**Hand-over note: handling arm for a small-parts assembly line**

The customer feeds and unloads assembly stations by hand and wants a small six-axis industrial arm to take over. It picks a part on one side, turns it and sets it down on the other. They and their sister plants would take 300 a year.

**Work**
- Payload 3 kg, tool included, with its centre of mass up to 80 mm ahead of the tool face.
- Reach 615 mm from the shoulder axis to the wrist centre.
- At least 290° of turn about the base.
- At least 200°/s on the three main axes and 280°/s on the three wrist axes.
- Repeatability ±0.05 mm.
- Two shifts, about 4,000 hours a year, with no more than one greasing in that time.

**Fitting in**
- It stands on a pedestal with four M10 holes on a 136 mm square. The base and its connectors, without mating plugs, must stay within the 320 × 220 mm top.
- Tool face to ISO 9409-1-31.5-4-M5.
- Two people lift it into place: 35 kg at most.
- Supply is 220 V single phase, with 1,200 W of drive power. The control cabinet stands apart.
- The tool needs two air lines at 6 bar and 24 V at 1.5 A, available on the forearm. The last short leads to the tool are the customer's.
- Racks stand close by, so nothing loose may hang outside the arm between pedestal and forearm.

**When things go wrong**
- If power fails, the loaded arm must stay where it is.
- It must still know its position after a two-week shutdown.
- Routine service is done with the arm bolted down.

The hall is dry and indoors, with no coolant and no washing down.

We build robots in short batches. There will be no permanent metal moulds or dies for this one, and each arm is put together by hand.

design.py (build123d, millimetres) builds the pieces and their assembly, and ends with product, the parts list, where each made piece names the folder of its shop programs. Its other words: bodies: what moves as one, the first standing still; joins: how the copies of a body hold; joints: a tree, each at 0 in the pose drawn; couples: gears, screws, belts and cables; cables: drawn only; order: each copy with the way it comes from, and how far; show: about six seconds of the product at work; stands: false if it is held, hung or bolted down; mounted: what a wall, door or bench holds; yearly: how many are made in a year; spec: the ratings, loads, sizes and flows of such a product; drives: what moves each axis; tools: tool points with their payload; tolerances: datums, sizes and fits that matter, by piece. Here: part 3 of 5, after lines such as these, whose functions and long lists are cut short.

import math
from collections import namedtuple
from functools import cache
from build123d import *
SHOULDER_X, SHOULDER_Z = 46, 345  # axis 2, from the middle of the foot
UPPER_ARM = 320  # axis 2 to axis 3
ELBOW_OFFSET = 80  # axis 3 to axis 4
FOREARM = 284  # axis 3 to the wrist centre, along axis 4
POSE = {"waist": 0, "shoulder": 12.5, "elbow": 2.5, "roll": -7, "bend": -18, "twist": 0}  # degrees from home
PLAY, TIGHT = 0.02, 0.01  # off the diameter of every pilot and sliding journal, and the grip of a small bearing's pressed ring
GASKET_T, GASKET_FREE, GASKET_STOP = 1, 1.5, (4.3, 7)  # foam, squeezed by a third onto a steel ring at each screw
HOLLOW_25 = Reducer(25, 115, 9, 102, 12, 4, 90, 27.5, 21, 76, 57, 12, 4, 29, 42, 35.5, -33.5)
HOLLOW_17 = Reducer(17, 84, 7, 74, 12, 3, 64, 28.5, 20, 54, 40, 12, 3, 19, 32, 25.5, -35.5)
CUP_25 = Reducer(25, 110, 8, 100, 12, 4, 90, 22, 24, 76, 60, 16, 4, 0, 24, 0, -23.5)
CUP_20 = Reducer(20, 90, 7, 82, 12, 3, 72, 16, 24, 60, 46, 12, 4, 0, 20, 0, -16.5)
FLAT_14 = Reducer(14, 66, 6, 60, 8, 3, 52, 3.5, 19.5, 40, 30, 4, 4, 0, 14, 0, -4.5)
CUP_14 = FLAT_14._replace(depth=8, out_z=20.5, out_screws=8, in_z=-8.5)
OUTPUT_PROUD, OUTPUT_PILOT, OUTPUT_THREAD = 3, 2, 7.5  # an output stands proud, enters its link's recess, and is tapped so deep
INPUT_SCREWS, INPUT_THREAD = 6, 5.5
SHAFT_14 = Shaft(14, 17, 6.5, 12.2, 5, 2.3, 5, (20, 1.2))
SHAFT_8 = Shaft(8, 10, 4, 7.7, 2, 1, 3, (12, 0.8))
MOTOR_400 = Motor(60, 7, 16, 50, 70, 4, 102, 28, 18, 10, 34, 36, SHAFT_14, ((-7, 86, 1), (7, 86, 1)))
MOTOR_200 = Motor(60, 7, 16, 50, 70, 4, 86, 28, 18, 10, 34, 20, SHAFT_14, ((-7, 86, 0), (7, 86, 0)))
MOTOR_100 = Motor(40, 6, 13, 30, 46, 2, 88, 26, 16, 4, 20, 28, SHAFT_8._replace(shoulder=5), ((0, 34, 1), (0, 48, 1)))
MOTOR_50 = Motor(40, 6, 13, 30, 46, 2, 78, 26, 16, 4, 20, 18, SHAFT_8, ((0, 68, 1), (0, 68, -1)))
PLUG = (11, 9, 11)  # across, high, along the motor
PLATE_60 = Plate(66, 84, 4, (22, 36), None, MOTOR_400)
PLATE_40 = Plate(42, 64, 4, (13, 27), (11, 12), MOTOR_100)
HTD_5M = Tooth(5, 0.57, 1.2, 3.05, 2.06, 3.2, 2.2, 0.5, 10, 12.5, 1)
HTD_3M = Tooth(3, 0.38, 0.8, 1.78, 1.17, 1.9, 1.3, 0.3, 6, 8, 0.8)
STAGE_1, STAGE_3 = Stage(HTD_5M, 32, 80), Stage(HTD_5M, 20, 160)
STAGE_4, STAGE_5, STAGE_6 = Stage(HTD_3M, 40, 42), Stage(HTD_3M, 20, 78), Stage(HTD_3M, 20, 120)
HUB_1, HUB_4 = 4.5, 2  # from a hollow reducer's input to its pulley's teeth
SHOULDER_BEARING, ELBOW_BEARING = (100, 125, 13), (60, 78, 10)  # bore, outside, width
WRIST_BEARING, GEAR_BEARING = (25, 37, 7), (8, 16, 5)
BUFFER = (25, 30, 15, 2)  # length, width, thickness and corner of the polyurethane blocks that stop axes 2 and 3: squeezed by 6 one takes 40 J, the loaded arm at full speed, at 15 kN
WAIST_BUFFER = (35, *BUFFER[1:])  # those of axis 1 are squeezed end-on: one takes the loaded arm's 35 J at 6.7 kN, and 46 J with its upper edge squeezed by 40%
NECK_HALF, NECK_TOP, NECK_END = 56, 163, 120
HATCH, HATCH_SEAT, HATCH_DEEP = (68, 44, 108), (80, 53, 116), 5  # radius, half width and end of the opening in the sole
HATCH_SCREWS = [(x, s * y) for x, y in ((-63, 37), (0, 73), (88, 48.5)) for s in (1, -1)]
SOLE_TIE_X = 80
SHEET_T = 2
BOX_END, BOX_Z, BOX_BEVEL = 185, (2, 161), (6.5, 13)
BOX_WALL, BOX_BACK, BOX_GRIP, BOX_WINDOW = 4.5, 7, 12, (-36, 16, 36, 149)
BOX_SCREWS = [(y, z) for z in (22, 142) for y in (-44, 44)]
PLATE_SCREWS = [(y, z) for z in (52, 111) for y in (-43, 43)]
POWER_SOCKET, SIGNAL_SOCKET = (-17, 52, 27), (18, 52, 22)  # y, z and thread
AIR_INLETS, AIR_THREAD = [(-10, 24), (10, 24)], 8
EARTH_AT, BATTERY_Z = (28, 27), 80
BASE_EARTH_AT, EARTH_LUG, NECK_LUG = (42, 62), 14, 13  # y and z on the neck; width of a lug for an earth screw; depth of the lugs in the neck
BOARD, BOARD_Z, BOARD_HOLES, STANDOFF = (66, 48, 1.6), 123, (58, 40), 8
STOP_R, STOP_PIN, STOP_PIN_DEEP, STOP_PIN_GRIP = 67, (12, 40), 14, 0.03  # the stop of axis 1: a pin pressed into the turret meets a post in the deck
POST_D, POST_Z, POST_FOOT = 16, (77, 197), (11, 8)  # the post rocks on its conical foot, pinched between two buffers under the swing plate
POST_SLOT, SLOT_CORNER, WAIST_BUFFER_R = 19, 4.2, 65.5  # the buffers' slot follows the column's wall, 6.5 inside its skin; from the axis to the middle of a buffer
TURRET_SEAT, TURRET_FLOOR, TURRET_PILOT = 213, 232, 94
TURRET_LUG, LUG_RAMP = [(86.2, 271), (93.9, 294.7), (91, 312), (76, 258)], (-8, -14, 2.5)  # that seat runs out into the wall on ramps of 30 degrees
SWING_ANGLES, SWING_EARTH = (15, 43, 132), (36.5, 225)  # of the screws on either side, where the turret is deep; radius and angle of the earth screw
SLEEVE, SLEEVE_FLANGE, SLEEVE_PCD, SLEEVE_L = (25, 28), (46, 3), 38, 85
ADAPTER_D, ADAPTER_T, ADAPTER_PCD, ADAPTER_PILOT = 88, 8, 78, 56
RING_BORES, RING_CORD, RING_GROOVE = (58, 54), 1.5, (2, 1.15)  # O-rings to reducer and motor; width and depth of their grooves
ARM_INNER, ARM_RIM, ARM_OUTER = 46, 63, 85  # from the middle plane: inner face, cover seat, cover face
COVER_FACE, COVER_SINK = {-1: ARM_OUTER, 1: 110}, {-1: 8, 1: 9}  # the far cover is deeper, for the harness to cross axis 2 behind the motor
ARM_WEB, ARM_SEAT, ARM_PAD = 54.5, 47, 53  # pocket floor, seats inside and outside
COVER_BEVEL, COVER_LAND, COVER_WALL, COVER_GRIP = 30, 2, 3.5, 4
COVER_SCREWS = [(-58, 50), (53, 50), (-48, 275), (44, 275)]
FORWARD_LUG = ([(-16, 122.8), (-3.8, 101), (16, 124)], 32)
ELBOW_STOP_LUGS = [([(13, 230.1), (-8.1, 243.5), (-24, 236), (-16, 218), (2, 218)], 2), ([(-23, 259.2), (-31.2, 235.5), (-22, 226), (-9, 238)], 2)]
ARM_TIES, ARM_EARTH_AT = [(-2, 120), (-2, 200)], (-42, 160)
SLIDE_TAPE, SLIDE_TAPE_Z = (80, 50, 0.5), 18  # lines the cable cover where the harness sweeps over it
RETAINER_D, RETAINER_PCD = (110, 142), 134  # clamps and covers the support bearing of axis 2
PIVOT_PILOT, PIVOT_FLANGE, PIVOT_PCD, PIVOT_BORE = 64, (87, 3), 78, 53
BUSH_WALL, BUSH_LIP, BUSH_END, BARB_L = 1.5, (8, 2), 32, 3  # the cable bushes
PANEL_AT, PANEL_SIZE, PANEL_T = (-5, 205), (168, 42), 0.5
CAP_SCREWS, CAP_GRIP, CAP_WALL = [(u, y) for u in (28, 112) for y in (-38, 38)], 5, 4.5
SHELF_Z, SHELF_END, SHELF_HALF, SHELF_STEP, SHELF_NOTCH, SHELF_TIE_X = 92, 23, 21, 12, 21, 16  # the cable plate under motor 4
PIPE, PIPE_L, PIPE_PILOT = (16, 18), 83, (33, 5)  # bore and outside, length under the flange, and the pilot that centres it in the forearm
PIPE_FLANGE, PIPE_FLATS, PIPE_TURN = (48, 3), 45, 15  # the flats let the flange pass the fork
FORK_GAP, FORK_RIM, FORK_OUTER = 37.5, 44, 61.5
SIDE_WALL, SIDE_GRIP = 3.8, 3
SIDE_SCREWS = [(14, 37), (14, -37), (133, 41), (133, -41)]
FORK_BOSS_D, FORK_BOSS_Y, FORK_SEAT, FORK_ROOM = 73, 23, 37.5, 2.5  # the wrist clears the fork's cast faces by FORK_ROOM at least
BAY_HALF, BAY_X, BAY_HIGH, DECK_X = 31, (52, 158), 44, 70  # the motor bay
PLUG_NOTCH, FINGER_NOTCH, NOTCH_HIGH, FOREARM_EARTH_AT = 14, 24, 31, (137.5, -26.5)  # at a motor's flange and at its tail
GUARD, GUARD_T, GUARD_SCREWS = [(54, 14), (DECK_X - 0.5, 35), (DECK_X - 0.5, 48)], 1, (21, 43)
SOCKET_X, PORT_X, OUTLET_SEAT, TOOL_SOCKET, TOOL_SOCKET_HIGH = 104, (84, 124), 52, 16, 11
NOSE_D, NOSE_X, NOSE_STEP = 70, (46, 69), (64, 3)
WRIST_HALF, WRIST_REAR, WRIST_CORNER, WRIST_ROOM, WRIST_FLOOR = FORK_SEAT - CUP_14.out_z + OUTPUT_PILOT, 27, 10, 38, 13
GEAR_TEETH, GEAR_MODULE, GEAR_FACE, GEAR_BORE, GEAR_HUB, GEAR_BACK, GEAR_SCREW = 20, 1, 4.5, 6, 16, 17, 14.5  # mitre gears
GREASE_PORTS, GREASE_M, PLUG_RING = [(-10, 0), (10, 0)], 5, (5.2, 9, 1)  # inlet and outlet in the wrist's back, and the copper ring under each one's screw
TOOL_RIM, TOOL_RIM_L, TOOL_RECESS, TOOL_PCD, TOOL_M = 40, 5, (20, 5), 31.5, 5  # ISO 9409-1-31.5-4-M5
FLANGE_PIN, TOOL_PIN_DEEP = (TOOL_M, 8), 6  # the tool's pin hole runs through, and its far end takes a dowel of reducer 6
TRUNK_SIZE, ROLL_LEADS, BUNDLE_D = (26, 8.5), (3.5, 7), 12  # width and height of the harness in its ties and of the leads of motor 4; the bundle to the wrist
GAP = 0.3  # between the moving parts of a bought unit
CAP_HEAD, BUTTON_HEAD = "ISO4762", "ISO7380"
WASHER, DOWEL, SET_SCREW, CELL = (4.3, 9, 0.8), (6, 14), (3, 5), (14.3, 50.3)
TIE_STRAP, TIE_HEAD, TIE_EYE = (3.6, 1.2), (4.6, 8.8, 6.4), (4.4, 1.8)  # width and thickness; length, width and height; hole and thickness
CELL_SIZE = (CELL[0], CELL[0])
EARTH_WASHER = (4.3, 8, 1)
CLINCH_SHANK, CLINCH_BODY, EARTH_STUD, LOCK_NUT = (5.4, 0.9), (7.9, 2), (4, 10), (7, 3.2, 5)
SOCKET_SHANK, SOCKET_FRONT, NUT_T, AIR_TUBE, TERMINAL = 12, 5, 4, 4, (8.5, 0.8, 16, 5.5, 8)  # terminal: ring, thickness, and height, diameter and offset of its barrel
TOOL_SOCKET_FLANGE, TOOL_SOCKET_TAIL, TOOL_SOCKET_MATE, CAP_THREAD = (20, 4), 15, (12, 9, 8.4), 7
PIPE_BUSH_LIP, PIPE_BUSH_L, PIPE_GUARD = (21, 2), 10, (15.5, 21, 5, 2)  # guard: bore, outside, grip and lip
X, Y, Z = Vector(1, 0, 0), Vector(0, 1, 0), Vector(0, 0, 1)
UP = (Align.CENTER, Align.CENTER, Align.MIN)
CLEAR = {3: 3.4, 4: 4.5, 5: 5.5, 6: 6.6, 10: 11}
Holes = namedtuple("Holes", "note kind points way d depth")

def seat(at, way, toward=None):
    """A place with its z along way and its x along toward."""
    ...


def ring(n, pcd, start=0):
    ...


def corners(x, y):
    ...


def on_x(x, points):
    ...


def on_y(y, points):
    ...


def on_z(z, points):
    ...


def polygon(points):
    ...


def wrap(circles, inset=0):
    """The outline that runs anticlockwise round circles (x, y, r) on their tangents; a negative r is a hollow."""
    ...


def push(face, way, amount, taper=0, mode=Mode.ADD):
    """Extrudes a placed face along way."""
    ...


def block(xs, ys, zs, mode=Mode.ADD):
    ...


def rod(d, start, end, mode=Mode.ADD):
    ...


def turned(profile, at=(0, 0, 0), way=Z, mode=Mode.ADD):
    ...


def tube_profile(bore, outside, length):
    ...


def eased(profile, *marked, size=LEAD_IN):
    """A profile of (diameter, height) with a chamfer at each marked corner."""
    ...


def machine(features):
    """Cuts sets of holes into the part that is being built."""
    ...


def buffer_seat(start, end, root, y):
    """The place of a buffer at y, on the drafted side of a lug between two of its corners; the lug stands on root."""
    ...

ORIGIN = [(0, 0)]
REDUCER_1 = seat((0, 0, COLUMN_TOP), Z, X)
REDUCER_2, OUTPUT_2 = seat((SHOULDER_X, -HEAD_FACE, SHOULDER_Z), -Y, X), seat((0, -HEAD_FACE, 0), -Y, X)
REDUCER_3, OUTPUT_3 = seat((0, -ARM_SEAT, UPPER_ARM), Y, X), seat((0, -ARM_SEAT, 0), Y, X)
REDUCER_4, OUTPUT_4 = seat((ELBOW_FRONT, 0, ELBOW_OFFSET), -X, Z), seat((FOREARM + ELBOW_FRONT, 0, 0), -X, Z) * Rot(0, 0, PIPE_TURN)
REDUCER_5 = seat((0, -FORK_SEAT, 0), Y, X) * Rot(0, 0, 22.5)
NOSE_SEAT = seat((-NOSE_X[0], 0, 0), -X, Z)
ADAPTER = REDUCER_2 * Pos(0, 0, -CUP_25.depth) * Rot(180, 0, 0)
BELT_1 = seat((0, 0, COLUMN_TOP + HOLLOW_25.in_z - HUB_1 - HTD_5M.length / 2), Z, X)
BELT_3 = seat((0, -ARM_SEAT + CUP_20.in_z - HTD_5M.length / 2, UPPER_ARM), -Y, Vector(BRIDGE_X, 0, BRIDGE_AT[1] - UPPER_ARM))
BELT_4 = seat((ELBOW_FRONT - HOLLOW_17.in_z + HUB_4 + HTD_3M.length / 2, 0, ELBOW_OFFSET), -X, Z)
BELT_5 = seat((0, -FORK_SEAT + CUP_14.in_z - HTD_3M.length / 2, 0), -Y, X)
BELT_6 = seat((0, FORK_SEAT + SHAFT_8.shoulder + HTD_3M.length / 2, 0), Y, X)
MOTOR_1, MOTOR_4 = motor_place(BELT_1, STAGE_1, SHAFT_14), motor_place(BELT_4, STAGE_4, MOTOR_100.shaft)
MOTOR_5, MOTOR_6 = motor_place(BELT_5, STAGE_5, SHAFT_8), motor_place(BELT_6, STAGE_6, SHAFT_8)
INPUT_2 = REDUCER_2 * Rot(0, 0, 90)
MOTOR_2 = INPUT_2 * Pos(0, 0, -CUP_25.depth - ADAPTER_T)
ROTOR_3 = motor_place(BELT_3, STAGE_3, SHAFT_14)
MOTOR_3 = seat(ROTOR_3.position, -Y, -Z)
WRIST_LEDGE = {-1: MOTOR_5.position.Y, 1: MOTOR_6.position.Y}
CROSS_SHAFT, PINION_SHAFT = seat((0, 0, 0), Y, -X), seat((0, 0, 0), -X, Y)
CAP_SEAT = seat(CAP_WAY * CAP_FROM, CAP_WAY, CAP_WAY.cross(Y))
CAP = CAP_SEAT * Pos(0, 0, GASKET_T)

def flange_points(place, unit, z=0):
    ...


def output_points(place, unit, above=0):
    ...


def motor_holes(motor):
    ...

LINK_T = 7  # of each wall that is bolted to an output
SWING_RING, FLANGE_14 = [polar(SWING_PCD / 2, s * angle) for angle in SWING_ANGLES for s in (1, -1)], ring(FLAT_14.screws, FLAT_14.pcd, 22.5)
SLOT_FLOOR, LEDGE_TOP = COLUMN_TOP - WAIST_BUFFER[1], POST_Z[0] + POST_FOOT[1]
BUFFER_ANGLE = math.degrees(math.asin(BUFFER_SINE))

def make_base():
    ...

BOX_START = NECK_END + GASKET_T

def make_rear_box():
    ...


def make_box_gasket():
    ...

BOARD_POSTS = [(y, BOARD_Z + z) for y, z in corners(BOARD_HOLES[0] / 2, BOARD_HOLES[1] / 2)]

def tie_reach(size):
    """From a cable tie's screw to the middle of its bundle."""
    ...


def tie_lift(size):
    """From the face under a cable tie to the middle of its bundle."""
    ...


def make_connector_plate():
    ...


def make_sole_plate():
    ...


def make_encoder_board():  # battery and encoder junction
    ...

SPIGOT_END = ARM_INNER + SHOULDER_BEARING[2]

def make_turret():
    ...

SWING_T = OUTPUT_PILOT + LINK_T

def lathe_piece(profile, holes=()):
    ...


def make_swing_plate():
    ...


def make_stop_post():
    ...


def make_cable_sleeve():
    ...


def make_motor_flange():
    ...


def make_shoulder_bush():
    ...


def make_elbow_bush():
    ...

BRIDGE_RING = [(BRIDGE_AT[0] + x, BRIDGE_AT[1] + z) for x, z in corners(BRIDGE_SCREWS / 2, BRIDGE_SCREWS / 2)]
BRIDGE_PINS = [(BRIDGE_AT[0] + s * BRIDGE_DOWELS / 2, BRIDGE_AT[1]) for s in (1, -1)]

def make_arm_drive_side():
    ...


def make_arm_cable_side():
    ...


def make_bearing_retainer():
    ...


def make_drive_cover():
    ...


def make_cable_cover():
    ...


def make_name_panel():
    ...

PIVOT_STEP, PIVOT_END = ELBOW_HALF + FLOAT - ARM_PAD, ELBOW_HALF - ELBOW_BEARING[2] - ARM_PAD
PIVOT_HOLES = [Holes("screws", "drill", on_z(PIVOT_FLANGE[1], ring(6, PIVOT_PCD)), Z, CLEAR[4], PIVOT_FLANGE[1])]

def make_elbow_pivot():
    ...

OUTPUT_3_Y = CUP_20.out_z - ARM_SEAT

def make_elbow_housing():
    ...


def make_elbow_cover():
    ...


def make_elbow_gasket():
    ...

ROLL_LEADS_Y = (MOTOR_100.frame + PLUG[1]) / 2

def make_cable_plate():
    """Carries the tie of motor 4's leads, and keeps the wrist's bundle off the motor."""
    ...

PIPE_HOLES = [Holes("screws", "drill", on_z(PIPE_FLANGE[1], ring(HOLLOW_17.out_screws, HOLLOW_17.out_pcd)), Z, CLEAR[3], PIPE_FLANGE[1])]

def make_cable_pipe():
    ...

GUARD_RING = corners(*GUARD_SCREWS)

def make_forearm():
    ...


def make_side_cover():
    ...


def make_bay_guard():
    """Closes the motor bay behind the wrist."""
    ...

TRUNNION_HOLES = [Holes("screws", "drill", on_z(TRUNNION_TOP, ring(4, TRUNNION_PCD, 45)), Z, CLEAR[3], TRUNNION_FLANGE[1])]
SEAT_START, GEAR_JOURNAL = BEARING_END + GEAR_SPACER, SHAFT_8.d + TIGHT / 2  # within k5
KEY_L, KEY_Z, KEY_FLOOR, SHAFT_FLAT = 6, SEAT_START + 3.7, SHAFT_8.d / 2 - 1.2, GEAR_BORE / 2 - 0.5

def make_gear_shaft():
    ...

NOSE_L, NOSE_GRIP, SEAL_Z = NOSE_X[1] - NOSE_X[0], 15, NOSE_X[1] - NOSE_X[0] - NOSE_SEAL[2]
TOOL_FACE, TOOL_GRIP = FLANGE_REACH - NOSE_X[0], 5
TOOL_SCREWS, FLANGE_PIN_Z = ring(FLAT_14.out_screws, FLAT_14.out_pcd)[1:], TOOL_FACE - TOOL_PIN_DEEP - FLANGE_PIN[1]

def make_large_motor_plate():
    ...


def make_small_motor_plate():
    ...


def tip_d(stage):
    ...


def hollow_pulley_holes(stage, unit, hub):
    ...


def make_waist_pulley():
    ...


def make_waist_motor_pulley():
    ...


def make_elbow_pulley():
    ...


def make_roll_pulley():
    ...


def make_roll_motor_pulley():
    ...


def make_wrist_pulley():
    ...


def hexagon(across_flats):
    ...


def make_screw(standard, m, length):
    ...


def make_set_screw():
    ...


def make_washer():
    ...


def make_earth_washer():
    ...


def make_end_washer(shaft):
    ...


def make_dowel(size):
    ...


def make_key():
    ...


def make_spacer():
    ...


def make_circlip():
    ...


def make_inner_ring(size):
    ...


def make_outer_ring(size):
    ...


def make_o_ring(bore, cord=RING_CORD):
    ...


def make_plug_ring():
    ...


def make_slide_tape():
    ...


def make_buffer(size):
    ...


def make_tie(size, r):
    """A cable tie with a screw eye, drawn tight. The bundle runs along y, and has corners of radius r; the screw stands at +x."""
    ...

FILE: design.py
def make_motor_strap():
    """A long cable tie round the brake of motor 2 and the harness, which lies on the motor's -x."""
    (width, t), half, flat = TIE_STRAP, MOTOR_400.frame / 2, MOTOR_400.frame / 2 - MOTOR_400.corner
    upper = [(half, flat), (flat, half), (-flat, half), (-half - TRUNK_SIZE[1], TRUNK_SIZE[0] / 2)]
    held = polygon(upper + [(x, -y) for x, y in upper[::-1]])
    with BuildPart() as strap:
        with BuildSketch():
            add(held)
            offset(amount=t)
            add(held, mode=Mode.SUBTRACT)
        extrude(amount=width / 2, both=True)
        block((half, half + TIE_HEAD[0]), (-TIE_HEAD[2] / 2, TIE_HEAD[2] / 2), (-TIE_HEAD[2] / 2, TIE_HEAD[2] / 2))
    return strap.part


def make_clinch_nut():
    (shank, deep), (body, high) = CLINCH_SHANK, CLINCH_BODY
    return lathe_piece([(4, -deep), (shank, -deep), (shank, 0), (body, 0), (body, high), (4, high)])


def make_earth_stud():
    return lathe_piece(eased(tube_profile(0, *EARTH_STUD), 2, size=0.45))


def make_earth_nut():
    flats, high, top = LOCK_NUT
    with BuildPart() as nut:
        push(hexagon(flats), Z, high)
        turned([(0, high), (flats - 0.4, high), (flats - 1.4, top), (0, top)])
        Cylinder(EARTH_STUD[0] / 2, top, align=UP, mode=Mode.SUBTRACT)
    return nut.part


def make_gasket_stop():
    return lathe_piece(tube_profile(*GASKET_STOP, GASKET_T))


def make_pipe_bush():
    """Grips the bundle where it leaves the cable pipe, so that no twist reaches the plugs; z = 0 lies under its lip."""
    outside, (lip, t), length = PIPE[0] + 0.4, PIPE_BUSH_LIP, PIPE_BUSH_L
    return lathe_piece(eased([(BUNDLE_D, -length), (outside, -length), (outside, 0), (lip, 0), (lip, t), (BUNDLE_D, t)], 1, 5))


def make_pipe_guard():
    """Covers the free end of the cable pipe, on which z = 0 lies."""
    (bore, outside, grip, lip), tight = PIPE_GUARD, PIPE[1] - 0.08
    return lathe_piece(eased([(bore, -lip), (outside, -lip), (outside, grip), (tight, grip), (tight, 0), (bore, 0)], 0, 3, size=0.8))


def keyed_stub(shaft, place):
    """Adds a pulley's seat, with its key and end thread, to the part that is being built."""
    add(place * Solid.make_cylinder(shaft.d / 2, shaft.seat))
    add(place * Solid.make_box(shaft.d / 2 + shaft.key_high - 0.2, shaft.key, shaft.seat - 1.5, Plane((0, -shaft.key / 2, 0.5))))
    add(place * Pos(0, 0, shaft.seat - 2.2 * shaft.end_m) * Solid.make_cylinder(shaft.end_m / 2, 2.2 * shaft.end_m), mode=Mode.SUBTRACT)


def reducer_inside(unit):
    """Diameter of the flexspline, and heights of the back wall and of the output's underside."""
    return round(2.54 * unit.size), min(4, unit.depth - 2) - unit.depth, unit.out_z - OUTPUT_THREAD - 1.5


def reducer_threads(unit):
    """The tapped holes of housing, output and input."""
    back = [Holes("motor flange", "thread", on_z(-unit.depth, ring(4, ADAPTER_PCD)), -Z, 4, 8)] if unit is CUP_25 else []
    output = [Holes("link", "thread", on_z(unit.out_z, TOOL_SCREWS if unit is FLAT_14 else ring(unit.out_screws, unit.out_pcd)), Z, unit.out_m, OUTPUT_THREAD)]
    return back, output, [Holes("pulley", "thread", on_z(unit.in_z, ring(INPUT_SCREWS, unit.in_pcd)), -Z, 3, INPUT_THREAD)] if unit.bore else []


def make_reducer_housing(unit):
    """Circular spline and outer ring of the crossed roller bearing."""
    (cup, floor, low), top, mouth = reducer_inside(unit), unit.out_z - OUTPUT_PROUD, unit.in_d + 2 * GAP
    back = [(mouth, 2 - unit.depth), (ADAPTER_PILOT, 2 - unit.depth), (ADAPTER_PILOT, -unit.depth)] if unit is CUP_25 else [(mouth, -unit.depth)]
    outside = [(unit.body, -unit.depth), (unit.body, 0), (unit.od, 0), (unit.od, unit.flange), (unit.body, unit.flange), (unit.body, top)]
    inside = [(unit.out_d + 2 * GAP, top), (unit.out_d + 2 * GAP, low - GAP), (cup + 2 * GAP, low - GAP), (cup + 2 * GAP, floor), (mouth, floor)]
    screws = Holes("flange", "drill", on_z(unit.flange, ring(unit.screws, unit.pcd)), Z, CLEAR[unit.m], unit.flange)
    return lathe_piece(eased(outside + inside + back, 0, 5), [screws, *reducer_threads(unit)[0]])

def make_reducer_output(unit, shaft=None):
    """Flexspline and inner ring of the crossed roller bearing. The end washer of a shaft goes in through its middle, which the link then closes on face sealant."""
    (cup, floor, low), hole = reducer_inside(unit), shaft.washer[0] + 1 if shaft else unit.bore and unit.bore + 5 + 2 * GAP
    profile = [(hole, unit.out_z), (unit.out_d, unit.out_z), (unit.out_d, low), (cup, low), (cup, floor + GAP), (cup - 2, floor + GAP), (cup - 2, low), (hole, low)]
    dowel = [Holes("dowel", "ream", on_z(unit.out_z, ring(1, TOOL_PCD)), Z, FLANGE_PIN[0], unit.out_z - FLANGE_PIN_Z)] if unit is FLAT_14 else []
    return lathe_piece(eased(profile, 1, size=0.3), reducer_threads(unit)[1] + dowel)


def hub_end(unit, shaft):
    """Where the end washer clamps a wave generator on its shaft."""
    return unit.in_z + shaft.seat + GAP


def make_reducer_input(unit, stub=None, bore=None):
    """Wave generator, with a hollow shaft, a keyed stub for a pulley or a keyed bore for a shaft."""
    cup, floor, low = reducer_inside(unit)
    cam, cam_top = cup - 2 - 2 * GAP, floor + GAP + 0.4 * unit.size
    hub, top = (unit.bore + 5, unit.out_z - 0.5) if unit.bore else (unit.in_d, low - GAP)
    if bore:
        hub, top = bore.washer[0] + 1, hub_end(unit, bore)
    profile = [(unit.bore, unit.in_z), (unit.in_d, unit.in_z), (unit.in_d, floor + GAP), (cam, floor + GAP), (cam, cam_top), (hub, cam_top), (hub, top), (unit.bore, top)]
    with BuildPart() as part:
        add(lathe_piece(profile, reducer_threads(unit)[2]))
        if stub:
            keyed_stub(stub, seat(Z * unit.in_z, -Z, X))
        if bore:
            machine([Holes("shaft", "bore", on_z(unit.in_z, ORIGIN), -Z, bore.d, top - unit.in_z)])
            block((0, bore.d / 2 + bore.key_high), (-bore.key / 2, bore.key / 2), (unit.in_z, top), Mode.SUBTRACT)
    return part.part


def motor_levels(motor):
    """Heights of the stator's back, the brake's back and the motor's end."""
    return motor.brake + motor.encoder - motor.length, motor.encoder - motor.length, -motor.length


def motor_case(motor, top, bottom, hollow, end_r=0):
    with BuildPart() as case:
        with BuildSketch(Plane.XY.offset(bottom)) as section:
            Rectangle(motor.frame, motor.frame)
            chamfer(section.vertices(), motor.corner)
        extrude(amount=top - bottom)
        if end_r:
            fillet(case.edges().group_by(Axis.Z)[0], end_r)
        turned(hollow, mode=Mode.SUBTRACT)
    return case.part


def rotor_profile(motor, gap=0):
    """From the front to the back: shoulder, magnets, brake disc and encoder disc."""
    (stator, brake, _), d = motor_levels(motor), motor.shaft.shoulder_d
    magnets, steps = (stator - motor.flange - motor.stack) / 2 - 1, []
    for across, top, bottom in ((motor.rotor_d, magnets + motor.stack, magnets), (motor.rotor_d + 4, stator - 4, stator - 8), (motor.rotor_d, brake - 4, brake - 5)):
        steps += [(d + 2 * gap, top + gap), (across + 2 * gap, top + gap), (across + 2 * gap, bottom - gap), (d + 2 * gap, bottom - gap)]
    return [(0, motor.shaft.shoulder), (d + 2 * gap, motor.shaft.shoulder), *steps[:-1], (0, steps[-1][1])]


def make_stator(motor):
    with BuildPart() as stator:
        with BuildSketch():
            RectangleRounded(motor.frame, motor.frame, 3)
            with Locations(*motor_holes(motor)):
                Circle(CLEAR[4] / 2, mode=Mode.SUBTRACT)
        extrude(amount=-motor.flange)
        Cylinder(motor.pilot / 2 - PLAY / 2, 2.5, align=UP)
        turned(rotor_profile(motor, GAP), mode=Mode.SUBTRACT)
        add(motor_case(motor, -motor.flange, motor_levels(motor)[0], rotor_profile(motor, GAP)))
    return stator.part


def make_rotor(motor):
    with BuildPart() as rotor:
        turned(rotor_profile(motor))
        keyed_stub(motor.shaft, Pos(0, 0, motor.shaft.shoulder))
    return rotor.part


def make_brake(motor):
    return motor_case(motor, *motor_levels(motor)[:2], rotor_profile(motor, GAP))


def make_encoder(motor):
    return motor_case(motor, *motor_levels(motor)[1:], rotor_profile(motor, GAP), motor.end_r)


def plug_seats(motor):
    """Where the power plug and the encoder plug stand, on a side or on the end."""
    return [seat((across, s * motor.frame / 2, -behind), s * Y if s else -Z, X) for across, behind, s in motor.plugs]


def make_plug():
    with BuildPart() as plug:
        with BuildSketch() as section:
            Rectangle(PLUG[0], PLUG[2])
            chamfer(section.vertices().group_by(Axis.Y)[-1], 2)  # its key
        extrude(amount=PLUG[1])
    return plug.part


def make_belt(stage):
    """The driven pulley is at the origin."""
    tooth, land = stage.tooth, tip_d(stage) / 2
    middle, r, spans = land - tooth.high + tooth.width / 2, tooth.width / 2, round(stage.centres / tooth.pitch)
    half = [Pos(k * tooth.pitch - stage.centres / 2, 0) * Rot(0, 0, 90) for k in range(1, spans)]
    half += [Pos(-stage.centres / 2, 0) * Rot(0, 0, 90 + 360 * k / stage.teeth) for k in range(stage.teeth // 2 + 1)]
    form = wrap([(middle, 0, r), (land + tooth.cord, 0, r)])
    with BuildPart() as belt:
        with BuildSketch(Plane.XY.offset(-tooth.belt / 2).shift_origin((stage.centres / 2, 0, -tooth.belt / 2))):
            add([turn * place * form for turn in (Rot(0, 0, 0), Rot(0, 0, 180)) for place in half])
            SlotCenterToCenter(stage.centres, 2 * (land + tooth.cord + tooth.back), mode=Mode.INTERSECT)
            add(SlotCenterToCenter(stage.centres, 2 * (land + tooth.cord + tooth.back), mode=Mode.PRIVATE) - SlotCenterToCenter(stage.centres, 2 * land, mode=Mode.PRIVATE))
        extrude(amount=tooth.belt)
    return belt.part


def make_mitre_gear():
    """Straight bevel teeth, 20 degrees; the apex of the pitch cone is the origin."""
    pitch_r = GEAR_TEETH * GEAR_MODULE / 2
    cone = pitch_r * math.sqrt(2)  # also the pitch radius of the teeth on the back cone
    base_r, inner, root = cone * math.cos(math.radians(20)), 1 - GEAR_FACE / cone, 1.25 * GEAR_MODULE / math.sqrt(2)

    def flank(height):
        pressure = math.acos(min(1, base_r / (cone + height)))
        angle = (math.pi * GEAR_MODULE / 4 - 0.04) / cone + math.tan(math.radians(20)) - math.radians(20) - math.tan(pressure) + pressure
        return (cone + height) * math.cos(angle) - cone, (cone + height) * math.sin(angle)

    half = [flank(GEAR_MODULE * h) for h in (-1.6, -0.8, -0.4, 0, 0.35, 0.7, 1)]
    heel = [Vector(pitch_r + v / math.sqrt(2), u, pitch_r - v / math.sqrt(2)) for v, u in half + [(v, -u) for v, u in half[::-1]]]
    tooth = Solid.make_loft([Wire.make_polygon(heel), Wire.make_polygon([p * inner for p in heel])], ruled=True)
    toe, back = (pitch_r + root) * inner, pitch_r + root
    with BuildPart() as gear:
        turned([(GEAR_BORE, toe), (2 * (pitch_r - root) * inner, toe), (2 * (pitch_r - root), back), (GEAR_HUB, 2 * pitch_r - GEAR_HUB / 2), (GEAR_HUB, GEAR_BACK - 0.5), (GEAR_HUB - 1, GEAR_BACK),
                (GEAR_BORE, GEAR_BACK)])
        add([Rot(0, 0, 360 * (k + 0.25) / GEAR_TEETH) * tooth for k in range(GEAR_TEETH)])
        machine(GEAR_THREADS)
    return gear.part


GEAR_THREADS = [Holes("set screw", "thread", [Vector(GEAR_HUB / 2, 0, GEAR_SCREW)], X, SET_SCREW[0], GEAR_HUB / 2 - SHAFT_FLAT)]


def make_socket(thread):
    """A round, keyed push-pull panel socket; its flange seats on z = 0."""
    floor = 4 - SOCKET_SHANK
    with BuildPart() as socket:
        turned([(0, -SOCKET_SHANK), (thread, -SOCKET_SHANK), (thread, 0), (thread + 4, 0), (thread + 4, 2), (thread - 1, SOCKET_FRONT), (thread - 4, SOCKET_FRONT), (thread - 4, floor), (0, floor)])
        block((thread / 2 - 3, thread / 2 - 1), (-1, 1), (floor, SOCKET_FRONT - 1))
    return socket.part


def make_tool_socket():
    """M12, A-coded, fitted from the front; its flange seats on z = 0."""
    (flange, t), (mate, deep, core) = TOOL_SOCKET_FLANGE, TOOL_SOCKET_MATE
    return lathe_piece([(0, -TOOL_SOCKET_TAIL), (TOOL_SOCKET, -TOOL_SOCKET_TAIL), (TOOL_SOCKET, 0), (flange, 0), (flange, t), (mate, t), (mate, t - deep), (core, t - deep), (core, t - 0.5), (0, t - 0.5)])


def make_socket_cap():
    t, (mate, _, core) = TOOL_SOCKET_FLANGE[1], TOOL_SOCKET_MATE
    profile = [(0, t), (core + 0.6, t), (core + 0.6, t - CAP_THREAD), (mate, t - CAP_THREAD), (mate, t), (TOOL_SOCKET + 1, t), (TOOL_SOCKET + 1, TOOL_SOCKET_HIGH), (0, TOOL_SOCKET_HIGH)]
    return lathe_piece(eased(profile, 6, size=1.5))


def make_nut(thread):
    with BuildPart() as nut:
        push(hexagon(thread + 5), Z, NUT_T)
        Cylinder(thread / 2, NUT_T, align=UP, mode=Mode.SUBTRACT)
    return nut.part


def make_air_port():
    """An M5 port outside and a push-in socket inside; its hexagon seats on z = 0."""
    with BuildPart() as port:
        push(hexagon(11), Z, 2.5)
        rod(AIR_THREAD, -Z * SOCKET_SHANK, (0, 0, 0))
        turned([(0, 2.5), (5, 2.5), (5, -2.5), (2.5, -2.5), (2.5, -4), (AIR_TUBE, -4), (AIR_TUBE, -SOCKET_SHANK), (0, -SOCKET_SHANK)], mode=Mode.SUBTRACT)
    return port.part


def make_earth_terminal():
    """A ring terminal, bent up."""
    d, t, high, barrel, reach = TERMINAL
    with BuildPart() as terminal:
        Cylinder(d / 2, t, align=UP)
        block((0, reach), (-2, 2), (0, t))
        rod(barrel, (reach, 0, 0), (reach, 0, high))
        Cylinder(WASHER[0] / 2, t, align=UP, mode=Mode.SUBTRACT)
    return terminal.part


def make_cell():
    d, length = CELL
    return lathe_piece(eased([(0, 0), (d, 0), (d, length - 1.2), (5, length - 1.2), (5, length), (0, length)], 1, 2, size=0.4))


def make_standoff():
    with BuildPart() as standoff:
        push(hexagon(5.5), Z, STANDOFF)
        Cylinder(1.5, STANDOFF, align=UP, mode=Mode.SUBTRACT)
    return standoff.part


# ================================================================ where each piece stands
BASE = Location()
LINK_2 = Pos(SHOULDER_X, 0, SHOULDER_Z) * Rot(0, POSE["shoulder"], 0)
LINK_3 = LINK_2 * Pos(0, 0, UPPER_ARM) * Rot(0, POSE["elbow"], 0)
LINK_4 = LINK_3 * Pos(-FOREARM, 0, ELBOW_OFFSET) * Rot(POSE["roll"], 0, 0)
LINK_5 = LINK_4 * Rot(0, POSE["bend"], 0)
FLIP, HALF_TURN = Rot(180, 0, 0), Rot(0, 0, 180)

SQUEEZE = (GASKET_FREE - GASKET_T) / 2  # a gasket is drawn free, so far into each face
PANEL = Plane.YZ.offset(BOX_END).location
BOARD_SEAT = PANEL * Pos(0, BOARD_Z, -STANDOFF) * Rot(0, 180, 0)
SOLE = Pos(0, 0, HATCH_DEEP - SHEET_T)
SWING = Pos(0, 0, TURRET_SEAT - SWING_T)
PIVOT = LINK_2 * seat((0, ARM_PAD, UPPER_ARM), Y, X)
PIPE_END = LINK_4 * OUTPUT_4 * Pos(0, 0, HOLLOW_17.out_z + LINK_T)
WRIST, CROSS, PINION = LINK_5 * seat((0, 0, 0), -X, Z), LINK_5 * CROSS_SHAFT, LINK_5 * PINION_SHAFT
NOSE_AT = LINK_5 * NOSE_SEAT
AT_1, AT_2, AT_3, AT_4, AT_5, AT_6 = MOTOR_1 * HALF_TURN, MOTOR_2, LINK_2 * MOTOR_3, LINK_3 * MOTOR_4, LINK_4 * MOTOR_5 * HALF_TURN, LINK_4 * MOTOR_6  # the motors
WAIST_PULLEY = REDUCER_1 * Pos(0, 0, HOLLOW_25.in_z) * FLIP
ROLL_PULLEY = LINK_3 * REDUCER_4 * Pos(0, 0, HOLLOW_17.in_z) * FLIP
WAIST_BUFFERS = [Rot(0, 0, s * BUFFER_ANGLE) * seat((-WAIST_BUFFER_R - WAIST_BUFFER[2] / 2, 0, SLOT_FLOOR + WAIST_BUFFER[1] / 2), X, Y) for s in (-1, 1)]
BUFFERS = [
    buffer_seat(*TURRET_LUG[:2], 0, BUFFER[1] / 2),
    *[LINK_2 * buffer_seat(*points[:2], -ARM_INNER, -BUFFER[1] / 2) for points, _ in (FORWARD_LUG, *ELBOW_STOP_LUGS)],
    LINK_2 * buffer_seat(*FORWARD_LUG[0][:2], -ARM_INNER, BUFFER[1] / 2 + GAP),  # forward, axis 2 has only 2.5 degrees to stop in, and so two
]
BASE_TIE, BATTERY_TIE = seat((SOLE_TIE_X, 0, HATCH_DEEP), Z, -Y), PANEL * seat((0, BATTERY_Z, 0), -Z, Y)
ARM_TIE_SEATS = [LINK_2 * seat(at, Y, -X) for at in on_y(ARM_RIM, ARM_TIES)]
STRAPS_Y = (SPIGOT_END + BUSH_LIP[1] + 2.5, ARM_INNER)  # two, so that the harness cannot swivel under them
ELBOW_TIE = LINK_3 * seat((SHELF_TIE_X, ROLL_LEADS_Y, SHELF_Z), -Z, -Y)
BATTERY = BATTERY_TIE * seat((0, -CELL[1] / 2, tie_lift(CELL_SIZE)), Y, X)
CLINCH_NUTS = [place * Pos(tie_reach(size), 0, -SHEET_T) * FLIP for place, size in ((BASE_TIE, TRUNK_SIZE), (BATTERY_TIE, CELL_SIZE), (ELBOW_TIE, ROLL_LEADS))]
EARTH = PANEL * seat((*EARTH_AT, 0), -Z, Y)
BONDS = {  # the earth screw of each link, on a bare machined face
    "base": seat((NECK_END, *BASE_EARTH_AT), X, -Z),
    "turret": Rot(0, 0, SWING_EARTH[1]) * seat((SWING_EARTH[0], 0, TURRET_SEAT), Z, -X),
    "upper arm": LINK_2 * seat(on_y(ARM_RIM, [ARM_EARTH_AT])[0], Y, X),
    "elbow housing": LINK_3 * seat(Y * (OUTPUT_3_Y + LINK_T), Y, -X),
    "forearm": LINK_4 * seat(on_y(WRIST_LEDGE[-1], [FOREARM_EARTH_AT])[0], -Y, Z),
}
TERMINALS = {**BONDS, "forearm": BONDS["forearm"] * Pos(0, 0, TERMINAL[1]) * FLIP}  # the last one points into the motor bay
EARTH_WASHERS = {body: place * Pos(0, 0, TERMINAL[1]) for body, place in BONDS.items()}  # they lock the earth screws


def on_shaft(motor, shaft):
    """The seat of a motor's pulley."""
    return motor * Pos(0, 0, shaft.shoulder)


def on_input(belt, stage):
    """The seat of a driven pulley, with its flange outward."""
    return belt * Pos(0, 0, stage.tooth.length / 2) * FLIP


def shaft_end(belt, stage, along):
    """Where the washer lies on a pulley, so far along the belt."""
    return belt * Pos(along, 0, stage.tooth.length / 2)


BELTS = {"waist": (BELT_1, STAGE_1), "elbow": (LINK_2 * BELT_3, STAGE_3), "roll": (LINK_3 * BELT_4, STAGE_4), "bend": (LINK_4 * BELT_5, STAGE_5), "twist": (LINK_4 * BELT_6, STAGE_6)}
MOTOR_ENDS = {axis: shaft_end(belt, stage, stage.centres) for axis, (belt, stage) in BELTS.items()}
INPUT_ENDS = {axis: shaft_end(*BELTS[axis], 0) for axis in ("elbow", "bend", "twist")}
INPUT_3 = on_input(*BELTS["elbow"]) * Pos(0, 0, HTD_5M.length - CUP_20.in_z)
INPUT_5 = on_input(*BELTS["bend"]) * Pos(0, 0, HTD_3M.length - CUP_14.in_z)
INPUT_6 = PINION * Pos(0, 0, NOSE_X[0])
HUB_ENDS = {"shoulder": INPUT_2 * Pos(0, 0, hub_end(CUP_25, SHAFT_14)), "twist": INPUT_6 * Pos(0, 0, hub_end(FLAT_14, SHAFT_8))}

Screws = namedtuple("Screws", "standard m length body places")


def heads(frame, points, way=Z):
    return [frame * seat(at, way) for at in points]


def motor_screws(place, motor):
    return heads(place, on_z(-motor.flange, motor_holes(motor)), -Z)


def tie_screw(place, size):
    return place * Pos(tie_reach(size), 0, TIE_EYE[1])


def lifted(places, height):
    return [place * Pos(0, 0, height) for place in places]


GREASE_SEATS = heads(WRIST, on_z(-WRIST_REAR, GREASE_PORTS), -Z)
# The washers on the slots of each motor plate. Those of motor 4 also hold the cable plate.
PLATE_WASHERS = {
    "Waist": heads(AT_1, on_z(0, corners(*PLATE_60.slots_at)), -Z),
    "Elbow": heads(AT_3, on_z(PLATE_60.t, corners(*PLATE_60.slots_at))),
    "Roll": heads(AT_4, [(x, y, -SHEET_T * (x < 0)) for x, y in corners(*PLATE_40.slots_at)], -Z),
    "Bend": heads(AT_5, on_z(PLATE_40.t, corners(*PLATE_40.slots_at))),
    "Twist": heads(AT_6, on_z(PLATE_40.t, corners(*PLATE_40.slots_at))),
}
SCREWS = {
    "Box screw": Screws(CAP_HEAD, 4, 20, "base", heads(BASE, on_x(BOX_START + BOX_GRIP, BOX_SCREWS), X)),
    "Connector plate screw": Screws(BUTTON_HEAD, 4, 8, "base", heads(PANEL, on_z(SHEET_T, PLATE_SCREWS))),
    "Standoff screw": Screws(BUTTON_HEAD, 3, 5, "base", heads(PANEL, on_z(SHEET_T, BOARD_POSTS))),
    "Board screw": Screws(BUTTON_HEAD, 3, 5, "base", heads(PANEL, on_z(-STANDOFF - BOARD[2], BOARD_POSTS), -Z)),
    "Base tie screw": Screws(BUTTON_HEAD, 4, 6, "base", [tie_screw(BASE_TIE, TRUNK_SIZE), tie_screw(BATTERY_TIE, CELL_SIZE)]),
    "Sole plate screw": Screws(BUTTON_HEAD, 4, 8, "base", heads(SOLE, on_z(0, HATCH_SCREWS), -Z)),
    "Waist reducer screw, thread lock": Screws(CAP_HEAD, 4, 20, "base", heads(BASE, flange_points(REDUCER_1, HOLLOW_25, HOLLOW_25.flange))),
    "Waist motor screw, thread lock": Screws(CAP_HEAD, 4, 12, "base", motor_screws(AT_1, MOTOR_400)),
    "Waist plate screw, thread lock": Screws(CAP_HEAD, 4, 12, "base", lifted(PLATE_WASHERS["Waist"], WASHER[2])),
    "Waist motor end screw, thread lock": Screws(BUTTON_HEAD, 5, 10, "waist rotor", lifted([MOTOR_ENDS["waist"]], SHAFT_14.washer[1])),
    "Waist pulley screw, thread lock": Screws(CAP_HEAD, 3, 20, "waist input", heads(WAIST_PULLEY, hollow_pulley_holes(STAGE_1, HOLLOW_25, HUB_1)[0].points)),
    "Waist output screw, thread lock": Screws(CAP_HEAD, 4, 12, "turret", heads(BASE, output_points(REDUCER_1, HOLLOW_25, LINK_T))),
    "Sleeve screw, thread lock": Screws(CAP_HEAD, 3, 8, "turret", heads(SWING, on_z(SWING_T + SLEEVE_FLANGE[1], ring(3, SLEEVE_PCD)))),
    "Turret screw, thread lock": Screws(CAP_HEAD, 5, 20, "turret", heads(SWING, on_z(0, SWING_RING), -Z)),
    "Shoulder reducer screw, thread lock": Screws(CAP_HEAD, 4, 16, "turret", heads(BASE, flange_points(REDUCER_2, CUP_25, CUP_25.flange), -Y)),
    "Motor flange screw, thread lock": Screws(CAP_HEAD, 4, 14, "turret", heads(ADAPTER, on_z(ADAPTER_T, ring(4, ADAPTER_PCD)))),
    "Shoulder motor screw, thread lock": Screws(CAP_HEAD, 4, 14, "turret", motor_screws(AT_2, MOTOR_400)),
    "Shoulder output screw, thread lock": Screws(CAP_HEAD, 4, 12, "upper arm", heads(LINK_2, output_points(OUTPUT_2, CUP_25, LINK_T), -Y)),
    "Elbow reducer screw, thread lock": Screws(CAP_HEAD, 3, 16, "upper arm", heads(LINK_2, flange_points(REDUCER_3, CUP_20, CUP_20.flange), Y)),
    "Elbow motor screw, thread lock": Screws(CAP_HEAD, 4, 12, "upper arm", motor_screws(AT_3, MOTOR_200)),
    "Elbow plate screw, thread lock": Screws(CAP_HEAD, 4, 12, "upper arm", lifted(PLATE_WASHERS["Elbow"], WASHER[2])),
    "Bridge screw, thread lock": Screws(CAP_HEAD, 6, 16, "upper arm", heads(LINK_2, on_y(ARM_PAD, BRIDGE_RING), Y)),
    "Retainer screw, thread lock": Screws(BUTTON_HEAD, 3, 6, "upper arm", heads(LINK_2, on_y(ARM_INNER - SHEET_T, ring(3, RETAINER_PCD)), -Y)),
    "Pivot screw, thread lock": Screws(CAP_HEAD, 4, 10, "upper arm", heads(PIVOT, PIVOT_HOLES[0].points)),
    "Arm tie screw": Screws(BUTTON_HEAD, 4, 8, "upper arm", [tie_screw(place, TRUNK_SIZE) for place in ARM_TIE_SEATS]),
    "Drive cover screw": Screws(BUTTON_HEAD, 4, 10, "upper arm", heads(LINK_2, on_y(-ARM_RIM - COVER_GRIP, COVER_SCREWS), -Y)),
    "Cable cover screw": Screws(BUTTON_HEAD, 4, 10, "upper arm", heads(LINK_2, on_y(ARM_RIM + COVER_GRIP, COVER_SCREWS), Y)),
    "Elbow motor end screw, thread lock": Screws(BUTTON_HEAD, 5, 10, "elbow rotor", lifted([MOTOR_ENDS["elbow"]], SHAFT_14.washer[1])),
    "Elbow input end screw, thread lock": Screws(BUTTON_HEAD, 5, 10, "elbow input", lifted([INPUT_ENDS["elbow"]], SHAFT_14.washer[1])),
    "Elbow output screw, thread lock": Screws(CAP_HEAD, 4, 12, "elbow housing", heads(LINK_3, output_points(OUTPUT_3, CUP_20, LINK_T), Y)),
    "Roll reducer screw, thread lock": Screws(CAP_HEAD, 3, 16, "elbow housing", heads(LINK_3, flange_points(REDUCER_4, HOLLOW_17, HOLLOW_17.flange), -X)),
    "Roll motor screw, thread lock": Screws(CAP_HEAD, 4, 10, "elbow housing", motor_screws(AT_4, MOTOR_100)),
    "Roll plate screw, thread lock": Screws(CAP_HEAD, 4, 12, "elbow housing", lifted(PLATE_WASHERS["Roll"], WASHER[2])),
    "Elbow tie screw": Screws(BUTTON_HEAD, 4, 6, "elbow housing", [tie_screw(ELBOW_TIE, ROLL_LEADS)]),
    "Elbow cover screw": Screws(BUTTON_HEAD, 4, 12, "elbow housing", heads(LINK_3 * CAP, on_z(CAP_GRIP, CAP_SCREWS))),
    "Roll motor end screw, thread lock": Screws(BUTTON_HEAD, 3, 6, "roll rotor", lifted([MOTOR_ENDS["roll"]], SHAFT_8.washer[1])),
    "Roll pulley screw, thread lock": Screws(CAP_HEAD, 3, 14, "roll input", heads(ROLL_PULLEY, hollow_pulley_holes(STAGE_4, HOLLOW_17, HUB_4)[0].points)),
    "Roll output screw, thread lock": Screws(CAP_HEAD, 3, 16, "forearm", heads(PIPE_END, PIPE_HOLES[0].points)),
    "Guard screw": Screws(BUTTON_HEAD, 3, 6, "forearm", heads(LINK_4, on_x(DECK_X - GUARD_T, GUARD_RING), -X)),
    "Bend reducer screw, thread lock": Screws(CAP_HEAD, 3, 14, "forearm", heads(LINK_4, flange_points(REDUCER_5, CUP_14), -Y)),
    "Bearing cap screw, thread lock": Screws(CAP_HEAD, 3, 14, "forearm", heads(LINK_4, on_y(FORK_SEAT, FLANGE_14), Y)),
    "Bend motor screw, thread lock": Screws(CAP_HEAD, 4, 10, "forearm", motor_screws(AT_5, MOTOR_50)),
    "Twist motor screw, thread lock": Screws(CAP_HEAD, 4, 10, "forearm", motor_screws(AT_6, MOTOR_50)),
    "Bend plate screw, thread lock": Screws(CAP_HEAD, 4, 10, "forearm", lifted(PLATE_WASHERS["Bend"], WASHER[2])),
    "Twist plate screw, thread lock": Screws(CAP_HEAD, 4, 10, "forearm", lifted(PLATE_WASHERS["Twist"], WASHER[2])),
    "Side cover screw": Screws(BUTTON_HEAD, 3, 8, "forearm", [place for turn in (BASE, FLIP) for place in heads(LINK_4 * turn, on_y(-FORK_RIM - SIDE_GRIP, SIDE_SCREWS), -Y)]),
    "Bend motor end screw, thread lock": Screws(BUTTON_HEAD, 3, 6, "bend rotor", lifted([MOTOR_ENDS["bend"]], SHAFT_8.washer[1])),
    "Bend input end screw, thread lock": Screws(BUTTON_HEAD, 3, 6, "bend input", lifted([INPUT_ENDS["bend"]], SHAFT_8.washer[1])),
    "Twist motor end screw, thread lock": Screws(BUTTON_HEAD, 3, 6, "twist rotor", lifted([MOTOR_ENDS["twist"]], SHAFT_8.washer[1])),
    "Twist input end screw, thread lock": Screws(BUTTON_HEAD, 3, 6, "cross shaft", lifted([INPUT_ENDS["twist"]], SHAFT_8.washer[1])),
    "Bend output screw, thread lock": Screws(CAP_HEAD, 4, 10, "wrist", heads(WRIST, on_y(-WRIST_FLOOR, ring(CUP_14.out_screws, CUP_14.out_pcd, 22.5)), Y)),
    "Trunnion screw, thread lock": Screws(CAP_HEAD, 3, 8, "wrist", heads(CROSS, TRUNNION_HOLES[0].points)),
    "Grease screw": Screws(BUTTON_HEAD, GREASE_M, 10, "wrist", lifted(GREASE_SEATS, PLUG_RING[2])),
    "Nose screw, thread lock": Screws(CAP_HEAD, 3, 20, "wrist", heads(NOSE_AT, on_z(NOSE_GRIP, FLANGE_14))),
    "Flange screw, thread lock": Screws(CAP_HEAD, 4, 10, "flange", heads(NOSE_AT, on_z(FLAT_14.out_z + TOOL_GRIP, TOOL_SCREWS))),
    "Shoulder motor end screw, thread lock": Screws(BUTTON_HEAD, 5, 10, "shoulder rotor", lifted([HUB_ENDS["shoulder"]], SHAFT_14.washer[1])),
    "Pinion end screw, thread lock": Screws(BUTTON_HEAD, 3, 6, "pinion shaft", lifted([HUB_ENDS["twist"]], SHAFT_8.washer[1])),
    **{f"{body.capitalize()} earth screw": Screws(BUTTON_HEAD, 4, 8, body, lifted([place], EARTH_WASHER[2])) for body, place in EARTH_WASHERS.items()},
}


def screws(name):
    standard, m, length, _, places = SCREWS[name]
    return [(place, make_screw(standard, m, length)) for place in places]


if __name__ == "__main__":
    motor_400, motor_200, motor_100, motor_50 = [[make(motor) for make in (make_stator, make_brake, make_encoder, make_rotor)] for motor in (MOTOR_400, MOTOR_200, MOTOR_100, MOTOR_50)]
    plug, washer, terminal, buffer, port, spacer = make_plug(), make_washer(), make_earth_terminal(), make_buffer(BUFFER), make_air_port(), make_spacer()
    trunk_tie, clinch_nut, gasket_stop = make_tie(TRUNK_SIZE, 2), make_clinch_nut(), make_gasket_stop()
    large_washer, small_washer, standoff, air_nut, dowel = make_end_washer(SHAFT_14), make_end_washer(SHAFT_8), make_standoff(), make_nut(AIR_THREAD), make_dowel(DOWEL)
    plate_60, plate_40, elbow_pulley, wrist_pulley = make_large_motor_plate(), make_small_motor_plate(), make_elbow_pulley(), make_wrist_pulley()

    side_cover, name_panel, gear_shaft, gear, key, circlip, set_screw = make_side_cover(), make_name_panel(), make_gear_shaft(), make_mitre_gear(), make_key(), make_circlip(), make_set_screw()
    gear_inner, gear_outer = make_inner_ring(GEAR_BEARING), make_outer_ring(GEAR_BEARING)
    waist_buffer, motor_strap, plug_ring, earth_washer = make_buffer(WAIST_BUFFER), make_motor_strap(), make_plug_ring(), make_earth_washer()
    assembly = Compound(children=[
        BASE * make_base(),  # Base-1
        BASE * make_rear_box(),  # Rear box-1
        Plane.YZ.offset(NECK_END - SQUEEZE).location * make_box_gasket(),  # Box gasket-1
        PANEL * make_connector_plate(),  # Connector plate-1
        SOLE * make_sole_plate(),  # Sole plate-1
        BOARD_SEAT * make_encoder_board(),  # Encoder board-1
        *[PANEL * Pos(y, z, -STANDOFF) * standoff for y, z in BOARD_POSTS],  # Standoff
        PANEL * Pos(*POWER_SOCKET[:2], SHEET_T) * make_socket(POWER_SOCKET[2]),  # Power socket-1
        PANEL * Pos(*POWER_SOCKET[:2], -NUT_T) * make_nut(POWER_SOCKET[2]),  # Power socket nut-1
        PANEL * Pos(*SIGNAL_SOCKET[:2], SHEET_T) * make_socket(SIGNAL_SOCKET[2]),  # Signal socket-1
        PANEL * Pos(*SIGNAL_SOCKET[:2], -NUT_T) * make_nut(SIGNAL_SOCKET[2]),  # Signal socket nut-1
        *[PANEL * Pos(y, z, SHEET_T) * port for y, z in AIR_INLETS],  # Air inlet
        *[PANEL * Pos(y, z, -NUT_T) * air_nut for y, z in AIR_INLETS],  # Air inlet nut
        EARTH * Pos(0, 0, -SHEET_T) * make_earth_stud(),  # Earth stud-1
        *[place * terminal for place in (EARTH, *TERMINALS.values())],  # Earth terminal
        *[place * earth_washer for place in EARTH_WASHERS.values()],  # Earth washer
        EARTH * Pos(0, 0, TERMINAL[1]) * make_earth_nut(),  # Earth nut-1
        BATTERY * make_cell(),  # Encoder battery-1
        BATTERY_TIE * make_tie(CELL_SIZE, 7),  # Battery tie-1
        *[place * trunk_tie for place in (BASE_TIE, *ARM_TIE_SEATS)],  # Harness tie
        *[place * clinch_nut for place in CLINCH_NUTS],  # Clinch nut
        *[place * gasket_stop for place in heads(BASE, on_x(NECK_END, BOX_SCREWS), X) + heads(LINK_3 * CAP_SEAT, on_z(0, CAP_SCREWS))],  # Gasket stop
        Pos(-STOP_R, 0, POST_Z[0]) * make_stop_post(),  # Stop post-1
        Pos(STOP_R, 0, TURRET_SEAT + STOP_PIN_DEEP - STOP_PIN[1]) * make_dowel(STOP_PIN),  # Stop pin-1
        *[place * waist_buffer for place in WAIST_BUFFERS],  # Waist buffer
        *[place * buffer for place in BUFFERS],  # Buffer
        REDUCER_1 * make_reducer_housing(HOLLOW_25),  # Waist reducer housing-1
        REDUCER_1 * make_reducer_output(HOLLOW_25),  # Waist reducer output-1
        REDUCER_1 * make_reducer_input(HOLLOW_25),  # Waist reducer input-1
        AT_1 * motor_400[0],  # Waist stator-1
        AT_1 * motor_400[1],  # Waist brake-1
        AT_1 * motor_400[2],  # Waist encoder-1
        AT_1 * motor_400[3],  # Waist rotor-1
        *[AT_1 * place * plug for place in plug_seats(MOTOR_400)],  # Waist motor plug
        *[place * plate_60 for place in (AT_1, AT_3)],  # Large motor plate
        on_shaft(AT_1, SHAFT_14) * make_waist_motor_pulley(),  # Waist motor pulley-1
        WAIST_PULLEY * make_waist_pulley(),  # Waist pulley-1
        BELT_1 * make_belt(STAGE_1),  # Waist belt-1
        SWING * make_swing_plate(),  # Swing plate-1
        SWING * Pos(0, 0, SWING_T) * make_cable_sleeve(),  # Cable sleeve-1
        BASE * make_turret(),  # Turret-1
        REDUCER_2 * make_reducer_housing(CUP_25),  # Shoulder reducer housing-1
        LINK_2 * OUTPUT_2 * make_reducer_output(CUP_25, SHAFT_14),  # Shoulder reducer output-1
        INPUT_2 * make_reducer_input(CUP_25, bore=SHAFT_14),  # Shoulder reducer input-1
        ADAPTER * make_motor_flange(),  # Motor flange-1
        ADAPTER * Pos(0, 0, RING_GROOVE[1] - RING_CORD / 2) * make_o_ring(RING_BORES[0]),  # Reducer O-ring-1
        ADAPTER * Pos(0, 0, ADAPTER_T - RING_GROOVE[1] + RING_CORD / 2) * make_o_ring(RING_BORES[1]),  # Motor O-ring-1
        AT_2 * motor_400[0],  # Shoulder stator-1
        AT_2 * motor_400[1],  # Shoulder brake-1
        AT_2 * motor_400[2],  # Shoulder encoder-1
        AT_2 * motor_400[3],  # Shoulder rotor-1
        *[AT_2 * place * plug for place in plug_seats(MOTOR_400)],  # Shoulder motor plug
        *[AT_2 * Pos(0, 0, AT_2.position.Y - y) * motor_strap for y in STRAPS_Y],  # Motor strap
        LINK_2 * seat(Y * ARM_INNER, Y, X) * make_inner_ring(SHOULDER_BEARING),  # Shoulder bearing inner ring-1
        LINK_2 * seat(Y * ARM_INNER, Y, X) * make_outer_ring(SHOULDER_BEARING),  # Shoulder bearing outer ring-1
        LINK_2 * seat(Y * ARM_INNER, -Y, X) * make_bearing_retainer(),  # Bearing retainer-1
        LINK_2 * seat(Y * SPIGOT_END, Y, X) * make_shoulder_bush(),  # Shoulder bush-1
        LINK_2 * make_arm_drive_side(),  # Arm drive side-1
        LINK_2 * make_arm_cable_side(),  # Arm cable side-1
        *[place * dowel for place in heads(LINK_2, on_y(ARM_PAD, BRIDGE_PINS), -Y)],  # Dowel
        LINK_2 * make_drive_cover(),  # Drive cover-1
        LINK_2 * make_cable_cover(),  # Cable cover-1
        LINK_2 * seat((0, COVER_FACE[1] - COVER_WALL, SLIDE_TAPE_Z), -Y, Z) * make_slide_tape(),  # Slide tape-1
        *[LINK_2 * seat(on_y(s * COVER_FACE[s], [PANEL_AT])[0], s * Y, Z) * name_panel for s in (-1, 1)],  # Name panel
        LINK_2 * REDUCER_3 * make_reducer_housing(CUP_20),  # Elbow reducer housing-1
        LINK_3 * OUTPUT_3 * make_reducer_output(CUP_20),  # Elbow reducer output-1
        INPUT_3 * make_reducer_input(CUP_20, stub=SHAFT_14),  # Elbow reducer input-1
        AT_3 * motor_200[0],  # Elbow stator-1
        AT_3 * motor_200[1],  # Elbow brake-1
        AT_3 * motor_200[2],  # Elbow encoder-1
        LINK_2 * ROTOR_3 * motor_200[3],  # Elbow rotor-1
        *[AT_3 * place * plug for place in plug_seats(MOTOR_200)],  # Elbow motor plug
        *[place * elbow_pulley for place in (on_shaft(LINK_2 * ROTOR_3, SHAFT_14), on_input(*BELTS["elbow"]))],  # Elbow pulley
        *[place * large_washer for place in (MOTOR_ENDS["waist"], MOTOR_ENDS["elbow"], INPUT_ENDS["elbow"], HUB_ENDS["shoulder"])],  # Large end washer
        LINK_2 * BELT_3 * make_belt(STAGE_3),  # Elbow belt-1
        PIVOT * make_elbow_pivot(),  # Elbow pivot-1
        PIVOT * Pos(0, 0, PIVOT_FLANGE[1]) * make_elbow_bush(),  # Elbow bush-1
        PIVOT * Pos(0, 0, PIVOT_END) * make_inner_ring(ELBOW_BEARING),  # Elbow bearing inner ring-1
        PIVOT * Pos(0, 0, PIVOT_END) * make_outer_ring(ELBOW_BEARING),  # Elbow bearing outer ring-1
        LINK_3 * make_elbow_housing(),  # Elbow housing-1
        LINK_3 * CAP_SEAT * Pos(0, 0, -SQUEEZE) * make_elbow_gasket(),  # Elbow gasket-1
        LINK_3 * CAP * make_elbow_cover(),  # Elbow cover-1
        LINK_3 * make_cable_plate(),  # Cable plate-1
        ELBOW_TIE * make_tie(ROLL_LEADS, 1.5),  # Elbow tie-1
        LINK_3 * REDUCER_4 * make_reducer_housing(HOLLOW_17),  # Roll reducer housing-1
        LINK_4 * OUTPUT_4 * make_reducer_output(HOLLOW_17),  # Roll reducer output-1
        LINK_3 * REDUCER_4 * make_reducer_input(HOLLOW_17),  # Roll reducer input-1
        AT_4 * motor_100[0],  # Roll stator-1
        AT_4 * motor_100[1],  # Roll brake-1
        AT_4 * motor_100[2],  # Roll encoder-1
        AT_4 * motor_100[3],  # Roll rotor-1
        *[AT_4 * place * plug for place in plug_seats(MOTOR_100)],  # Roll motor plug
        *[place * plate_40 for place in (AT_4, AT_5, AT_6)],  # Small motor plate
        on_shaft(AT_4, MOTOR_100.shaft) * make_roll_motor_pulley(),  # Roll motor pulley-1
        ROLL_PULLEY * make_roll_pulley(),  # Roll pulley-1
        LINK_3 * BELT_4 * make_belt(STAGE_4),  # Roll belt-1
        LINK_4 * make_forearm(),  # Forearm-1
        PIPE_END * make_cable_pipe(),  # Cable pipe-1
        PIPE_END * Pos(0, 0, PIPE_FLANGE[1]) * make_pipe_bush(),  # Pipe bush-1
        PIPE_END * Pos(0, 0, -PIPE_L) * make_pipe_guard(),  # Pipe guard-1
        LINK_4 * make_bay_guard(),  # Bay guard-1
        *[LINK_4 * turn * side_cover for turn in (BASE, FLIP)],  # Side cover
        LINK_4 * Pos(SOCKET_X, 0, OUTLET_SEAT) * make_tool_socket(),  # Tool socket-1
        LINK_4 * Pos(SOCKET_X, 0, OUTLET_SEAT) * make_socket_cap(),  # Tool socket cap-1
        *[LINK_4 * Pos(x, 0, OUTLET_SEAT) * Rot(0, 0, 30) * port for x in PORT_X],  # Air outlet
        LINK_4 * REDUCER_5 * make_reducer_housing(CUP_14),  # Bend reducer housing-1
        LINK_5 * REDUCER_5 * make_reducer_output(CUP_14),  # Bend reducer output-1
        INPUT_5 * make_reducer_input(CUP_14, stub=SHAFT_8),  # Bend reducer input-1
        AT_5 * motor_50[0],  # Bend stator-1
        AT_5 * motor_50[1],  # Bend brake-1
        AT_5 * motor_50[2],  # Bend encoder-1
        AT_5 * motor_50[3],  # Bend rotor-1
        *[AT_5 * place * plug for place in plug_seats(MOTOR_50)],  # Bend motor plug
        AT_6 * motor_50[0],  # Twist stator-1
        AT_6 * motor_50[1],  # Twist brake-1
        AT_6 * motor_50[2],  # Twist encoder-1
        AT_6 * motor_50[3],  # Twist rotor-1
        *[AT_6 * place * plug for place in plug_seats(MOTOR_50)],  # Twist motor plug
        *[place * wrist_pulley for place in (on_shaft(AT_5, SHAFT_8), on_input(*BELTS["bend"]), on_shaft(AT_6, SHAFT_8), CROSS * Pos(0, 0, SEAT_START + HTD_3M.length) * FLIP)],  # Wrist pulley
        *[place * small_washer for place in (MOTOR_ENDS["roll"], MOTOR_ENDS["bend"], INPUT_ENDS["bend"], MOTOR_ENDS["twist"], INPUT_ENDS["twist"], HUB_ENDS["twist"])],  # Small end washer
        LINK_4 * BELT_5 * make_belt(STAGE_5),  # Bend belt-1
        LINK_4 * BELT_6 * make_belt(STAGE_6),  # Twist belt-1
